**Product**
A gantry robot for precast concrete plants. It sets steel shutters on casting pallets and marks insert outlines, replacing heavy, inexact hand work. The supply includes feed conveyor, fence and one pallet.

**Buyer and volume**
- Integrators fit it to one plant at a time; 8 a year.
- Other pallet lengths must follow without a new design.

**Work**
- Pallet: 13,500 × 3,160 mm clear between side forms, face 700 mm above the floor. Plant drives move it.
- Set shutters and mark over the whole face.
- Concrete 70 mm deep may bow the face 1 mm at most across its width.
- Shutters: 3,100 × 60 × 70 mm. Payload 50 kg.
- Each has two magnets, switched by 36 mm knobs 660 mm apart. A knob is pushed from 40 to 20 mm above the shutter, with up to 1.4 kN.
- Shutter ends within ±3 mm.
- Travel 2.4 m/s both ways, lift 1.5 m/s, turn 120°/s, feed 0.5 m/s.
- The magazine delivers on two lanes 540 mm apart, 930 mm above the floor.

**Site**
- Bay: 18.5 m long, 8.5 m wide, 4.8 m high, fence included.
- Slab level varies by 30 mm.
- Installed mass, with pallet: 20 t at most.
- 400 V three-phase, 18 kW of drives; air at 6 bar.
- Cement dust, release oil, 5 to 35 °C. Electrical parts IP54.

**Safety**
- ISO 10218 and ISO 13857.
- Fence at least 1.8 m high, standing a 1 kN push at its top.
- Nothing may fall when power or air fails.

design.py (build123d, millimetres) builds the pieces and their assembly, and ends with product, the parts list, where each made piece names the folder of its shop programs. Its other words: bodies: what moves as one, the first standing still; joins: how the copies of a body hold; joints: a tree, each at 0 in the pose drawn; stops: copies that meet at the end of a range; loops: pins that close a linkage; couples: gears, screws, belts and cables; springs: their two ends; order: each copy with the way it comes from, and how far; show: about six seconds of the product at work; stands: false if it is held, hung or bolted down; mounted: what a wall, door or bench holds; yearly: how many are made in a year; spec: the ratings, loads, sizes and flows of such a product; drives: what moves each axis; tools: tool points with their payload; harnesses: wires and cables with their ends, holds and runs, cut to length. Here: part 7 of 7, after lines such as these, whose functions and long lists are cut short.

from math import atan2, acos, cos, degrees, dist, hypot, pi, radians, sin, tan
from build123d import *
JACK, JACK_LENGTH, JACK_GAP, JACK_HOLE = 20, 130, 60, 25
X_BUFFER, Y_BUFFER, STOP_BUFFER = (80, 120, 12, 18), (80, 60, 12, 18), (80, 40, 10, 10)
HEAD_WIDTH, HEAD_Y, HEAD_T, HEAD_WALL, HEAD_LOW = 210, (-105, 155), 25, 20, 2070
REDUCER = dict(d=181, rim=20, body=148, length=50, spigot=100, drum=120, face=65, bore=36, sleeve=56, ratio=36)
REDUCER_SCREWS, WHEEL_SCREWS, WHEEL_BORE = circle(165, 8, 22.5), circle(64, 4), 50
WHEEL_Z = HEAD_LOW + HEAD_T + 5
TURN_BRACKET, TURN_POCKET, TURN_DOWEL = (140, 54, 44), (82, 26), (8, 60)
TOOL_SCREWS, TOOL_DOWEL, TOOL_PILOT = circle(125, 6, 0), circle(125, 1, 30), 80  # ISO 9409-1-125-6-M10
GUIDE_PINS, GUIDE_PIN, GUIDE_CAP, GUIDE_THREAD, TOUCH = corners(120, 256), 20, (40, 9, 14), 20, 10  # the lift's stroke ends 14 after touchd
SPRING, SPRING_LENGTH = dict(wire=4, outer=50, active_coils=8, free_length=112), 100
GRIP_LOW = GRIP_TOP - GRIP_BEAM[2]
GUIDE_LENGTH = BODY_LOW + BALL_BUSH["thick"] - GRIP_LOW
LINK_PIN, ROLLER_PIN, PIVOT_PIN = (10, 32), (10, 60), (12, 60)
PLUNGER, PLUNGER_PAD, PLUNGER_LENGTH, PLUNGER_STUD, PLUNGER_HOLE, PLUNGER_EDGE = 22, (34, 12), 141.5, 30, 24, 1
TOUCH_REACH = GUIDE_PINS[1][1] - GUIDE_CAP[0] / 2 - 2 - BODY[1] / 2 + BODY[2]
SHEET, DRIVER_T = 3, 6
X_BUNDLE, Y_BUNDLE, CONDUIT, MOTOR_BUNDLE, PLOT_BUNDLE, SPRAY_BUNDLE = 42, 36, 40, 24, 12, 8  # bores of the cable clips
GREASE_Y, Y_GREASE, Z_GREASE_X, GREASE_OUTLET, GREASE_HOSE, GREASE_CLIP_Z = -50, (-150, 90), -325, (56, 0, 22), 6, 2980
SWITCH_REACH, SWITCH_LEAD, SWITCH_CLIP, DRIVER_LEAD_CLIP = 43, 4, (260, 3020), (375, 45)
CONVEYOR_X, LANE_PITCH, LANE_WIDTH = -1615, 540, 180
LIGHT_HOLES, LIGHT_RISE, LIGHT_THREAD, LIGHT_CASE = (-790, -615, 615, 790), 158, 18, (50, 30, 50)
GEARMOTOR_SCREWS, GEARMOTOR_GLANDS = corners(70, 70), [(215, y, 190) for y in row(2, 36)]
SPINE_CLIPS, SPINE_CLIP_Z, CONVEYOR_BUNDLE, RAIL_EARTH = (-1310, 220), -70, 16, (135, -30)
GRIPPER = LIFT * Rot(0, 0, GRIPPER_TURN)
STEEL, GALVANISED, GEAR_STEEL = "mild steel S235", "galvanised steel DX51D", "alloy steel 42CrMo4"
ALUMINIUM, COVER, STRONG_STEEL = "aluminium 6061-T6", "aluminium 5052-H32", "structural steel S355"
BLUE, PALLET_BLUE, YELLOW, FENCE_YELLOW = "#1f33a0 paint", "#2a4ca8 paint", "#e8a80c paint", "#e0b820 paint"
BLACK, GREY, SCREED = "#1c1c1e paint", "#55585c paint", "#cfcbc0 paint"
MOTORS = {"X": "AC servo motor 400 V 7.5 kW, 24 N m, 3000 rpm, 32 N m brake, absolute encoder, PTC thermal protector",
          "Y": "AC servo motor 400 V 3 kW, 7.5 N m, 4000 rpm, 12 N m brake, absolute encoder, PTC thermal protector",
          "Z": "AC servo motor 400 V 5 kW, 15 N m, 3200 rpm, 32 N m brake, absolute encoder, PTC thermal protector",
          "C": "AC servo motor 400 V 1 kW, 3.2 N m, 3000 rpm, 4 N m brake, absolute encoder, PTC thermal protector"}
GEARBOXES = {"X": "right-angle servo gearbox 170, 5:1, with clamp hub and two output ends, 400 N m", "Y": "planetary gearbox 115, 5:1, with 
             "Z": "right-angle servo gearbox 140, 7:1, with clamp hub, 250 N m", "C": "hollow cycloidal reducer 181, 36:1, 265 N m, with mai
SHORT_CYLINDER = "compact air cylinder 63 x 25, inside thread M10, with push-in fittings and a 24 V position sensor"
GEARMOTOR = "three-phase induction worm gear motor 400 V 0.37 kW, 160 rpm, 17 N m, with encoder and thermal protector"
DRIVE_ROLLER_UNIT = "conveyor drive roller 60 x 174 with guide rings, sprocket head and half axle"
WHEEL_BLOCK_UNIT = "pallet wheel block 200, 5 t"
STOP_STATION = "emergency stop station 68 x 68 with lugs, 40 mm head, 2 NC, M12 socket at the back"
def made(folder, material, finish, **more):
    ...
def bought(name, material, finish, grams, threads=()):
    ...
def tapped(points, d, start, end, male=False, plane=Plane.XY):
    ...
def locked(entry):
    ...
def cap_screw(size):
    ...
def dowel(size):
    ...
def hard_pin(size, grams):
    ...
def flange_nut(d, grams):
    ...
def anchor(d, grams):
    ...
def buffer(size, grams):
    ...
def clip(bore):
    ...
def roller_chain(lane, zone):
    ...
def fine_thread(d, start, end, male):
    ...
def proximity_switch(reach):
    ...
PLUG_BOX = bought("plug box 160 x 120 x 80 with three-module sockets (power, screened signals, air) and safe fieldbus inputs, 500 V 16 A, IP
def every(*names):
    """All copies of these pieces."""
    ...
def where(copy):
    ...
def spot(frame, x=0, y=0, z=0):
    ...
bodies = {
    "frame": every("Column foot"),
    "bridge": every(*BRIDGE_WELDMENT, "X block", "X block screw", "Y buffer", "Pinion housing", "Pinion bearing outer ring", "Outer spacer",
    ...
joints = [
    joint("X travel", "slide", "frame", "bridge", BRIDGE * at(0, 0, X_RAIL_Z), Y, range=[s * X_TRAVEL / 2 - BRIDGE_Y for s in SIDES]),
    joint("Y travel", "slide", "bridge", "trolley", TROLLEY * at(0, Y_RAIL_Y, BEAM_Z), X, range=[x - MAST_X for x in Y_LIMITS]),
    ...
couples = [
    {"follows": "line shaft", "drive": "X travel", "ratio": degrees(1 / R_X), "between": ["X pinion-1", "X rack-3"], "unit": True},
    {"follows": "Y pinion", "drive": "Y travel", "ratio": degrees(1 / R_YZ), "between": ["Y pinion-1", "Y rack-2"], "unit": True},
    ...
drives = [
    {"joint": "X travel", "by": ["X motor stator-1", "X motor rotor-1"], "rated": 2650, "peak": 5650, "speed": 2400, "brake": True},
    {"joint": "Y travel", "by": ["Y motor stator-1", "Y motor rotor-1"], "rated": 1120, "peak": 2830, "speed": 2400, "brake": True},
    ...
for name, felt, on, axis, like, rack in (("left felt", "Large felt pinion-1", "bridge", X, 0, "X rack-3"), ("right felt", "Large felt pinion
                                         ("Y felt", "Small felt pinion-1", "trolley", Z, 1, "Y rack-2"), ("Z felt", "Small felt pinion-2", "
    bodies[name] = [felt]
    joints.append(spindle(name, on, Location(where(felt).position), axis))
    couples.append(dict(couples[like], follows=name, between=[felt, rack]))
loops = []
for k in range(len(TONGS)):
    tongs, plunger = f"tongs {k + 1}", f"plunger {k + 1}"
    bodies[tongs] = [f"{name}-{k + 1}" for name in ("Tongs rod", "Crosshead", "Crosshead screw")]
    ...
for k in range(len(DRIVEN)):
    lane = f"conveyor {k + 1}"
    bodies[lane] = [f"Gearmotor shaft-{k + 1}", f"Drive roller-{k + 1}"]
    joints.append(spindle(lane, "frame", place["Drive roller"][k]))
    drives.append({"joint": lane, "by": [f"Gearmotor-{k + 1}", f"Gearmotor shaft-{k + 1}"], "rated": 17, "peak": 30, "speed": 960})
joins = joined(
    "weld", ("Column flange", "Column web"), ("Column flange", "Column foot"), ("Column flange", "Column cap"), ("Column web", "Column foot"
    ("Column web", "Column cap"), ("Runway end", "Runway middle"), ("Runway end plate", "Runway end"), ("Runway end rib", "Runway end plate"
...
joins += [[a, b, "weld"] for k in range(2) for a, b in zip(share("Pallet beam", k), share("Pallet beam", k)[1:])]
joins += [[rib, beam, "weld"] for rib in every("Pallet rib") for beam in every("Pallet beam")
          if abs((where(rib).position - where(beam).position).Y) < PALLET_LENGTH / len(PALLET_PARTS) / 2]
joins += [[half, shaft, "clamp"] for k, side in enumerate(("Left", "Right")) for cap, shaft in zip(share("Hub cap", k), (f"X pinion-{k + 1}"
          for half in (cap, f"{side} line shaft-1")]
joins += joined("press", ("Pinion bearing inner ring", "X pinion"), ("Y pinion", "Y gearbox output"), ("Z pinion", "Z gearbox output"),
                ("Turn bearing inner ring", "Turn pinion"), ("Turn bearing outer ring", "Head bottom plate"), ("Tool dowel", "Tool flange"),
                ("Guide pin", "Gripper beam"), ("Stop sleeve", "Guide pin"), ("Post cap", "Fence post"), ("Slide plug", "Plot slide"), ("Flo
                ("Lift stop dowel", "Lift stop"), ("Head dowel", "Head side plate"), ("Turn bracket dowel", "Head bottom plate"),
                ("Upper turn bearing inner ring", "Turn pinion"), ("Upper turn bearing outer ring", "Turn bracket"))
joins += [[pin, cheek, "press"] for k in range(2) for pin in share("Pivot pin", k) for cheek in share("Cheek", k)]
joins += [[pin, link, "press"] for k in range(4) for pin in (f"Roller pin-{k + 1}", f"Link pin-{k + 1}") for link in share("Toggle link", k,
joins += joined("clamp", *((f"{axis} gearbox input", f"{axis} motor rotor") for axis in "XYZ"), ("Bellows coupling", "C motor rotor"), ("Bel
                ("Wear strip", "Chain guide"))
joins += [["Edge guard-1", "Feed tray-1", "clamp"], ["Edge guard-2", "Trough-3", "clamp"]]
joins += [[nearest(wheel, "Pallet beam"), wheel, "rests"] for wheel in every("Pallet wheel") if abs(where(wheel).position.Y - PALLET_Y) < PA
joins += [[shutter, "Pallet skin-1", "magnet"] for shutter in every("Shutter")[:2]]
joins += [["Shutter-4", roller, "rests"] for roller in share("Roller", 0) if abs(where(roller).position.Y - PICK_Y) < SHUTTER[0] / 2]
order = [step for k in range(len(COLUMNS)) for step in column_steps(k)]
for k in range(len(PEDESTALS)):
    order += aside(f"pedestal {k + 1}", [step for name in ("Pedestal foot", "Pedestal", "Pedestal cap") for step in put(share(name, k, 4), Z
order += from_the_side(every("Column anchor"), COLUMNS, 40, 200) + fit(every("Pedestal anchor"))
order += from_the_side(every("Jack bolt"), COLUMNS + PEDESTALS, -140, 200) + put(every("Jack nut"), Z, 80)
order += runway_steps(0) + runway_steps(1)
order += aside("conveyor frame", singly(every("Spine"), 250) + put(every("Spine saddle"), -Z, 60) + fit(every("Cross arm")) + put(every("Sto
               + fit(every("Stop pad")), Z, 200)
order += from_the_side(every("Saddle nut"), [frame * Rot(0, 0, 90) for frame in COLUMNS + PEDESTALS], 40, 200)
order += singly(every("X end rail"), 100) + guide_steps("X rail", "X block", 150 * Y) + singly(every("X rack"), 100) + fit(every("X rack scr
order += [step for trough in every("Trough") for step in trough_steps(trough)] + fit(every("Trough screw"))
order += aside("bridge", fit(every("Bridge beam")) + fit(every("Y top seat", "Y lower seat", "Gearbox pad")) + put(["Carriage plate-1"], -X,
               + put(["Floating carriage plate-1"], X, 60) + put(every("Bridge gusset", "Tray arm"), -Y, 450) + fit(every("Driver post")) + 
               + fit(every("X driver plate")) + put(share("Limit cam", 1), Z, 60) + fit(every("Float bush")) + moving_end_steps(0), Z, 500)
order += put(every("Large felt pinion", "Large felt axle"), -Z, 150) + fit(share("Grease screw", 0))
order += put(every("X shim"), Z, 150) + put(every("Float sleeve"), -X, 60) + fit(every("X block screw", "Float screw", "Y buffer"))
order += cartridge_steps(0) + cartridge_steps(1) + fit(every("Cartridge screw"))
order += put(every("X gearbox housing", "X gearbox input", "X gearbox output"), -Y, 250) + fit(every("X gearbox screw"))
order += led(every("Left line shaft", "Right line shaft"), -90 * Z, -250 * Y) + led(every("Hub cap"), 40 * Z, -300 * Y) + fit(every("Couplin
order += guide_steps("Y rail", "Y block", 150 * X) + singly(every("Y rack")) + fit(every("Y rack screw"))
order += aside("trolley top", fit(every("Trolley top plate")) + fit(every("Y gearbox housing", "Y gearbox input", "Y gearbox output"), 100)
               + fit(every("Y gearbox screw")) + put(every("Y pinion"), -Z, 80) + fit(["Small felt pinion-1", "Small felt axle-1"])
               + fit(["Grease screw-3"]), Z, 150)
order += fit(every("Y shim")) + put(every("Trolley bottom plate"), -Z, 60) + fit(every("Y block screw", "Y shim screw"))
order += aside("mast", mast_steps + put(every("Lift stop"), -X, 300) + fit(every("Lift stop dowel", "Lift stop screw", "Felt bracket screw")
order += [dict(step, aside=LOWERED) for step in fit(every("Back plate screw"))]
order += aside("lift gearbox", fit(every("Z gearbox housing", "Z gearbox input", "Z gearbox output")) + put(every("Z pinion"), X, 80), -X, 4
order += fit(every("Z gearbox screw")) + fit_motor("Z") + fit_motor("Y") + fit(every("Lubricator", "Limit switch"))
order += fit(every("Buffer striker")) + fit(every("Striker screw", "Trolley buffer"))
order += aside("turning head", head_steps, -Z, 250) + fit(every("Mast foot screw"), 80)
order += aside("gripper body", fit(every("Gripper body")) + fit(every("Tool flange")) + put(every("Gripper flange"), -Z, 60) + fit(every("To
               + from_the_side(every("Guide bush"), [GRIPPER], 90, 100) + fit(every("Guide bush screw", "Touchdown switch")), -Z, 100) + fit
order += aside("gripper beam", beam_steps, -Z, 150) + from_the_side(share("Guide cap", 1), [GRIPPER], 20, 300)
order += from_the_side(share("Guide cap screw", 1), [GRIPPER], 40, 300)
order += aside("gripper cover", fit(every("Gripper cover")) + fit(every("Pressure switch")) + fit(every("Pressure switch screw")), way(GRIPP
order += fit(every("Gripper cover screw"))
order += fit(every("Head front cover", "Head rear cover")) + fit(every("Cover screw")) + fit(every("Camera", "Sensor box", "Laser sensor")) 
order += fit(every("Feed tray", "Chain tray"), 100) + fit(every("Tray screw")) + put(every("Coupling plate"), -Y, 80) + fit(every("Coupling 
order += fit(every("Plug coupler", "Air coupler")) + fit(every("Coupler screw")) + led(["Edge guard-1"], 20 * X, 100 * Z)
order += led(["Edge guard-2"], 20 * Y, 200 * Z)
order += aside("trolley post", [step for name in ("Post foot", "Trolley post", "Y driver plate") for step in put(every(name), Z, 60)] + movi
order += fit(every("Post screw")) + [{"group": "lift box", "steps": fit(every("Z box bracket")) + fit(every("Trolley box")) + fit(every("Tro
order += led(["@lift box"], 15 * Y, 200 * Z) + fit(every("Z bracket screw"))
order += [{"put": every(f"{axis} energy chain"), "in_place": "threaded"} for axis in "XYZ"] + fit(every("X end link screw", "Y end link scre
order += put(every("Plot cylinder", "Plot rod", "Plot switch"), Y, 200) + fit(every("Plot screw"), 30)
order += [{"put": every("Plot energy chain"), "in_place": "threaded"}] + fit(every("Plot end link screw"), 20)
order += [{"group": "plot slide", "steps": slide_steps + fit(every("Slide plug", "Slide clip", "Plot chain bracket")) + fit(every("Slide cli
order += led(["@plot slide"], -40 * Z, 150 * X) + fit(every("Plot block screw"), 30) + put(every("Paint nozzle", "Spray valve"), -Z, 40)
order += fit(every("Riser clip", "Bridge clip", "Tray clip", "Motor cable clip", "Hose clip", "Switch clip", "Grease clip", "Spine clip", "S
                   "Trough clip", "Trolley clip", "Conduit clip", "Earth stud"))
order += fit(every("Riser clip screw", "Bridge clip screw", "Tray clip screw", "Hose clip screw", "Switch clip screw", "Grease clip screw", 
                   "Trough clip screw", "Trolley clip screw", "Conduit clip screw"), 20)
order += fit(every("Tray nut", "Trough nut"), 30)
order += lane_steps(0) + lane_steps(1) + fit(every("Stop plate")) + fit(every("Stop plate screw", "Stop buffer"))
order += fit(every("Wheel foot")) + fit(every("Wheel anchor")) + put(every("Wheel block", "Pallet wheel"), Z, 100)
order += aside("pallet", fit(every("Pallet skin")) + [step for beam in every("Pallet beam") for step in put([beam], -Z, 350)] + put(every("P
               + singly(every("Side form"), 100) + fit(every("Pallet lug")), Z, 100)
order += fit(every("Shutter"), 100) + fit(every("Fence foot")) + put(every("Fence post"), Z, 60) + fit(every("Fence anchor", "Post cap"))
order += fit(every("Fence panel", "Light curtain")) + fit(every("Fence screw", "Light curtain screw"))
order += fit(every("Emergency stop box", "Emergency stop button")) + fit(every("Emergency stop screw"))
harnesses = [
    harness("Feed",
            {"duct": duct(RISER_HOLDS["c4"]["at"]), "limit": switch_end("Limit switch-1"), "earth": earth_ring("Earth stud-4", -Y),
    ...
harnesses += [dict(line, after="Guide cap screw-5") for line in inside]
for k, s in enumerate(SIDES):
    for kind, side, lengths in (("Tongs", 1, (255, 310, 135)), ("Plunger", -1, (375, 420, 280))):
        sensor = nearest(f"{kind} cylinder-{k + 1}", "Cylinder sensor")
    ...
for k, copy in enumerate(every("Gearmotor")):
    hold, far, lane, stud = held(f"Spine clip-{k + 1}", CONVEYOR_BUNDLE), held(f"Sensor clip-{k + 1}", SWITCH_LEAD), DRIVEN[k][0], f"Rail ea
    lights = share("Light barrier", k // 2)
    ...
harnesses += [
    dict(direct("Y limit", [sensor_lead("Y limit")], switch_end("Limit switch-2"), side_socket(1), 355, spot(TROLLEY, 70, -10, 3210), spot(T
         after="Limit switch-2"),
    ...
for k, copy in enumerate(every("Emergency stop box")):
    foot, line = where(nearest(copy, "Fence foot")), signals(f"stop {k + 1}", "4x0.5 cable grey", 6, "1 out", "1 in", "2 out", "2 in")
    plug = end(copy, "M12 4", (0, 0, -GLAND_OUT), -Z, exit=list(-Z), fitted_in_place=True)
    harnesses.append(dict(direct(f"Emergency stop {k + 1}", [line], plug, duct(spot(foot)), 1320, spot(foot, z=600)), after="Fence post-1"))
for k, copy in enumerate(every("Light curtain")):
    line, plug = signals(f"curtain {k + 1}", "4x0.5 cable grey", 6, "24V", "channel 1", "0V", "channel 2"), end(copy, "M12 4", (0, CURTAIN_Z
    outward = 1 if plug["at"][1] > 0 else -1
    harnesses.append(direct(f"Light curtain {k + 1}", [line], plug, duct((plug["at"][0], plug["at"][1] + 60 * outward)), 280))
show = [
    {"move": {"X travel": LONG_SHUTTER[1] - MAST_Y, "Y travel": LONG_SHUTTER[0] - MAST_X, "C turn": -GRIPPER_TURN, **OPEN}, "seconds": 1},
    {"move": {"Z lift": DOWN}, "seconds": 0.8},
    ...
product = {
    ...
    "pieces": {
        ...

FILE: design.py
        "C reducer case": bought(GEARBOXES["C"], "steel", "ground steel", 3800),
        "C reducer input": bought(GEARBOXES["C"], "steel", "blackened steel", 1000, tapped(WHEEL_SCREWS, 6, WHEEL_Z - HEAD_LOW, WHEEL_Z - HEAD_LOW - 12)),
        "C reducer output": bought(GEARBOXES["C"], "steel", "bright steel", 4200, tapped(TOOL_SCREWS, 10, -REDUCER["face"], 13 - REDUCER["face"])),
        "Reducer screw": cap_screw("M8x40"),
        "Turn wheel": made("turn_wheel", GEAR_STEEL, "bright steel"),
        "Turn wheel screw": cap_screw("M6x25"),
        "Turn pinion": made("turn_pinion", GEAR_STEEL, "bright steel"),
        "Turn bearing inner ring": {"bought": "BEARING 6202"},
        "Turn bearing outer ring": {"bought": "BEARING 6202"},
        "Turn bracket": made("turn_bracket", ALUMINIUM, "aluminium"),
        "Turn bracket screw": cap_screw("M8x60"),
        "Turn bracket dowel": dowel(TURN_DOWEL),
        "Upper turn bearing inner ring": {"bought": "BEARING 6004"},
        "Upper turn bearing outer ring": {"bought": "BEARING 6004"},
        "Bellows coupling": bought("bellows coupling 19 x 19 with clamp hubs, 18 N m", "aluminium", "stainless steel", 160),
        "C motor housing": bought(MOTORS["C"], "aluminium", BLACK, 1300),
        "C motor stator": bought(MOTORS["C"], "steel", "copper", 1200),
        "C motor brake": bought(MOTORS["C"], "steel", "zinc steel", 400),
        "C motor encoder": bought(MOTORS["C"], "aluminium", "green plastic", 150),
        "C motor rotor": bought(MOTORS["C"], "steel", "bright steel", 650),
        "C motor screw": cap_screw("M6x35"),
        "Head front cover": made("head_front_cover", COVER, "aluminium"),
        "Head rear cover": made("head_rear_cover", COVER, "aluminium"),
        "Cover screw": cap_screw("M6x16"),
        "Camera": bought("smart camera 24 V 6 W, IP67", "aluminium", "#2a6cb0 paint", 600),
        "Sensor box": bought("fieldbus input box 24 V 3 W, IP67", "aluminium", "#8a8d90 paint", 700),
        "Laser sensor": bought("laser distance sensor 24 V 2 W on its swivel arm, IP67", "aluminium", "dark grey paint", 350),
        "Camera screw": cap_screw("M4x8"),
        "Sensor screw": cap_screw("M4x12"),
        "Tool flange": made("tool_flange", ALUMINIUM, "aluminium"),
        "Tool dowel": bought("diamond locating pin, hardened and ground, shank 10 m6 x 19, head 9.97 x 13", "steel", "ground steel", 17),
        "Tool screw": cap_screw("M10x30"),
        "Gripper body": made("gripper_body", ALUMINIUM, "aluminium"),
        "Gripper flange": made("gripper_flange", ALUMINIUM, "aluminium"),
        "Gripper cover": made("gripper_cover", COVER, "aluminium"),
        "Gripper cover screw": cap_screw("M6x12"),
        "Pressure switch": bought("air pressure switch with display, 24 V", "ABS", "#1d2c44 plastic", 90),
        "Pressure switch screw": cap_screw("M4x12"),
        "Touchdown switch": proximity_switch(TOUCH_REACH),
        "Guide bush": bought("linear ball bush 20 x 32 x 80, long, flanged, with wipers, 1400 N", "bearing steel", "ground steel", 260),
        "Guide bush screw": cap_screw("M5x16"),
        "Guide pin": bought("hardened linear shaft 20 h6 x 143, both ends tapped M8", "hardened steel, 60 HRC", "ground steel", 335,
                            tapped([(0, 0)], 8, 0, GUIDE_THREAD) + tapped([(0, 0)], 8, GUIDE_LENGTH, GUIDE_LENGTH - GUIDE_THREAD)),
        "Guide cap": made("guide_cap", "steel C45", "zinc steel"),
        "Guide cap screw": cap_screw("M8x30"),
        "Stop sleeve": made("stop_sleeve", "acetal (POM)", "white plastic"),
        "Touchdown spring": made("touchdown_spring", "spring steel", "blackened steel"),
        "Gripper beam": made("gripper_beam", ALUMINIUM, "aluminium"),
        "Valve terminal": bought("fieldbus valve terminal, four 5/2 valves with check valves, 24 V 6 W", "aluminium", "#4a5560 plastic", 1100),
        "Valve screw": cap_screw("M6x16"),
        "Tongs cylinder": bought(SHORT_CYLINDER, "aluminium", "aluminium", 807),
        "Tongs rod": bought(SHORT_CYLINDER, "stainless steel", "stainless steel", 98, tapped([(0, 0)], 10, 0, 16)),
        "Plunger cylinder": bought(SHORT_CYLINDER, "aluminium", "aluminium", 807),
        "Plunger rod": bought(SHORT_CYLINDER, "stainless steel", "stainless steel", 98, tapped([(0, 0)], 10, 0, 16)),
        "Cylinder screw": cap_screw("M6x90"),
        "Cylinder sensor": bought(SHORT_CYLINDER, "PA6", "black plastic", 8),
        "Plunger stud": locked({"bought": "ROD M10x30"}),
        "Plunger": made("plunger", GEAR_STEEL, "zinc steel", threads=tapped([(0, 0)], 10, PLUNGER_LENGTH, PLUNGER_LENGTH - 20)),
        "Cheek": made("cheek", ALUMINIUM, "aluminium"),
        "Cheek screw": cap_screw("M6x35"),
        "Pivot pin": hard_pin(PIVOT_PIN, 53),
        "Pivot spacer": made("pivot_spacer", "phosphor bronze", "bronze"),
        "Jaw": made("jaw", "wear steel 450 HB", "blackened steel"),
        "Crosshead": made("crosshead", "steel C45", "blackened steel"),
        "Crosshead screw": cap_screw("M10x90"),
        "Toggle link": made("toggle_link", "steel C45", "blackened steel"),
        "Link pin": hard_pin(LINK_PIN, 20),
        "Roller pin": hard_pin(ROLLER_PIN, 37),
        "Crosshead roller": made("crosshead_roller", "phosphor bronze", "bronze"),
        "Trolley box": PLUG_BOX,
        "Head box": dict(PLUG_BOX, bought="plug box 160 x 120 x 80 with a 5/2 valve for the plotter and a 2 bar relieving regulator for the paint pot, IP65"),
        "Trolley box screw": cap_screw("M6x10"),
        "Head box screw": cap_screw("M6x10"),
        "X energy chain": bought("gliding energy chain 188 x 64, R150, 7.9 m, with separators", "PA6-GF30", "black plastic", 24000),
        "Y energy chain": bought("energy chain 110 x 64, R250, 3.6 m", "PA6-GF30", "black plastic", 7200),
        "Z energy chain": bought("energy chain 72 x 46, R100, 1.6 m", "PA6-GF30", "black plastic", 1900),
        "X end link screw": cap_screw("M6x20"),
        "Y end link screw": cap_screw("M6x20"),
        "Z end link screw": cap_screw("M5x12"),
        "Chain bracket": bought("moving-end bracket for energy chains to 64 high", "steel", "zinc steel", 220),
        "Chain bracket screw": cap_screw("M6x10"),
        "Trough clip": clip(X_BUNDLE),
        "Trough clip screw": cap_screw("M6x16"),
        "Trolley clip": clip(Y_BUNDLE),
        "Trolley clip screw": cap_screw("M6x8"),
        "Conduit clip": clip(CONDUIT),
        "Conduit clip screw": cap_screw("M6x8"),
        "Riser clip": clip(X_BUNDLE),
        "Bridge clip": clip(X_BUNDLE),
        "Tray clip": clip(Y_BUNDLE),
        "Motor cable clip": clip(MOTOR_BUNDLE),
        "Hose clip": clip(PLOT_BUNDLE),
        "Hose clip screw": cap_screw("M6x12"),
        "Switch clip": clip(SWITCH_LEAD),
        "Switch clip screw": cap_screw("M6x10"),
        "Grease clip": clip(GREASE_HOSE),
        "Grease clip screw": cap_screw("M6x16"),
        "Mast grommet": bought("grommet for a 25 mm hole in a 6 mm wall", "EPDM rubber", "black rubber", 3),
        "Edge guard": bought("edge guard clip for 3 mm sheet, PVC on a steel core", "PVC", "black plastic", 9),
        "Earth stud": bought("earth stud M6 with nuts and toothed lock washers", "brass", "brass", 10, tapped([(0, 0)], 6, 0, -DRIVER_T, True)),
        "Riser clip screw": cap_screw("M6x12"),
        "Bridge clip screw": cap_screw("M6x10"),
        "Tray clip screw": cap_screw("M6x16"),
        "Tray nut": {"bought": "ISO7040 M6"},
        "Trough nut": {"bought": "ISO7040 M6"},
        "Pedestal foot": made("pedestal_foot", STEEL, BLUE),
        "Pedestal": made("pedestal", STEEL, BLUE),
        "Pedestal cap": made("pedestal_cap", STEEL, BLUE),
        "Pedestal anchor": anchor(16, 120),
        "Spine saddle": made("spine_saddle", STEEL, BLUE),
        "Jack bolt": locked({"bought": "ISO4017 M20x130"}),
        "Jack nut": flange_nut(JACK, 90),
        "Saddle nut": flange_nut(JACK, 90),
        "Spine": made("spine", STEEL, BLUE),
        "Cross arm": made("cross_arm", STEEL, BLUE),
        "Stop stub": made("stop_stub", STEEL, BLUE),
        "Stop pad": made("stop_pad", STEEL, BLUE),
        "Stop plate": made("stop_plate", STEEL, BLUE),
        "Stop plate screw": cap_screw("M8x20"),
        "Stop buffer": buffer(STOP_BUFFER, 280),
        "Lane rail": made("lane_rail", "steel DC01", "#e8e8e4 paint"),
        "Drive rail": made("drive_rail", "steel DC01", "#e8e8e4 paint"),
        "Chain guide": made("chain_guide", STEEL, "#e8e8e4 paint"),
        "Wear strip": bought("clip-on wear strip for 4 mm bar, 24 wide", "UHMW-PE", "black plastic", 180),
        "Centring guide": made("centring_guide", STEEL, "#e8e8e4 paint"),
        "Lane screw": cap_screw("M6x12"),
        "Roller": bought("conveyor roller 60 x 174 with guide rings, sprocket head and axle", "steel", "zinc steel", 1100),
        "Drive roller": bought(DRIVE_ROLLER_UNIT, "steel", "zinc steel", 1100),
        "Drive roller axle": bought(DRIVE_ROLLER_UNIT, "steel", "bright steel", 150),
        "Gearmotor": bought(GEARMOTOR, "aluminium", "#8ea3ab paint", 8500, tapped(GEARMOTOR_SCREWS, 8, 0, 14)),
        "Gearmotor shaft": bought(GEARMOTOR, "steel", "bright steel", 1200),
        "Gearmotor screw": cap_screw("M8x16"),
        "Rail earth stud": bought("earth weld stud M6 with a flange, nut and toothed lock washer", "steel", "zinc steel", 9),
        "Spine clip": clip(CONVEYOR_BUNDLE),
        "Sensor clip": clip(SWITCH_LEAD),
        "Spine clip screw": cap_screw("M6x10"),
        "Short roller chain": roller_chain(1, 0),
        "Long roller chain": roller_chain(1, 1),
        "Left short roller chain": roller_chain(-1, 0),
        "Left long roller chain": roller_chain(-1, 1),
        "Chain idler": bought("idler sprocket 08B-1, 14 teeth, on a ball bearing with stud M12", "steel", "zinc steel", 280,
                              tapped([(0, 0)], 12, LANE_WIDTH / 2 - SHEET, LANE_WIDTH / 2 + 16, True)),
        "Idler nut": flange_nut(12, 20),
        "Light barrier": bought("diffuse light barrier with background suppression, 100 mm, nose M18, 24 V 0.5 W, IP67", "ABS", "red plastic", 90, fine_thread(LIGHT_THREAD, 0, -12, True)),
        "Sensor nut": locked(bought("thin nut M18 x 1", "brass", "nickel", 10, fine_thread(LIGHT_THREAD, 0, 5, False))),
        "Wheel block": bought(WHEEL_BLOCK_UNIT, "steel", BLUE, 24000),
        "Wheel foot": made("wheel_foot", STEEL, BLUE),
        "Wheel anchor": anchor(16, 120),
        "Pallet wheel": bought(WHEEL_BLOCK_UNIT, "steel", "bright steel", 16000),
        "Pallet beam": made("pallet_beam", STEEL, PALLET_BLUE),
        "Pallet lug": made("pallet_lug", STEEL, PALLET_BLUE),
        "Pallet rib": made("pallet_rib", STEEL, PALLET_BLUE),
        "Pallet skin": made("pallet_skin", STEEL, "steel"),
        "Side form": made("side_form", STEEL, "#2c3350 paint"),
        "Shutter": dict(bought("magnet shutter 60 x 70 x 3100 with two switched magnets", "steel", "zinc steel", 30000), prop=True),
        "Fence foot": made("fence_foot", STEEL, FENCE_YELLOW),
        "Fence post": made("fence_post", STEEL, FENCE_YELLOW),
        "Post cap": bought("ribbed tube plug 80 x 80", "LDPE", "yellow plastic", 45),
        "Fence anchor": anchor(16, 120),
        "Fence panel": bought("guard fence mesh panel 1760 x 1850", "steel", FENCE_YELLOW, 17800),
        "Fence screw": cap_screw("M6x12"),
        "Light curtain": bought("safety light curtain type 4, 1500 high, 10 m, sender or receiver, 24 V 5 W, IP65", "aluminium", "yellow paint", 2200),
        "Light curtain screw": cap_screw("M6x12"),
        "Emergency stop box": bought(STOP_STATION, "ABS", "yellow plastic", 120),
        "Emergency stop button": bought(STOP_STATION, "PA6", "red plastic", 25),
        "Emergency stop screw": cap_screw("M4x12"),
    },
    "bodies": bodies,
    "joins": joins,
    "joints": joints,
    "couples": couples,
    "loops": loops,
    "drives": drives,
    "stops": [{"joint": "touchdown", "at": 0, "between": ["Guide cap-5", "Guide bush-1"]},
              {"joint": "touchdown", "at": TOUCH, "between": ["Stop sleeve-1", "Gripper flange-1"]}],
    "springs": [{"copy": copy, "from": ["gripper beam", spot(where(copy))], "to": ["gripper", spot(where(copy), z=SPRING_LENGTH)]} for copy in every("Touchdown spring")],
    "tools": [{"on": "Gripper beam-1", "at": spot(GRIPPER, z=GRIP_LOW), "payload_kg": 50}],
    "harnesses": harnesses,
    "order": order,
    "show": show,
    "stands": False,
    "mounted": every(*(f"{name} {part}" for name in ("Column", "Pedestal", "Wheel", "Fence") for part in ("foot", "anchor"))),
    "spec": {"grams": 16700000, "volts": 400, "watts": 18000, "ip": 54},
}
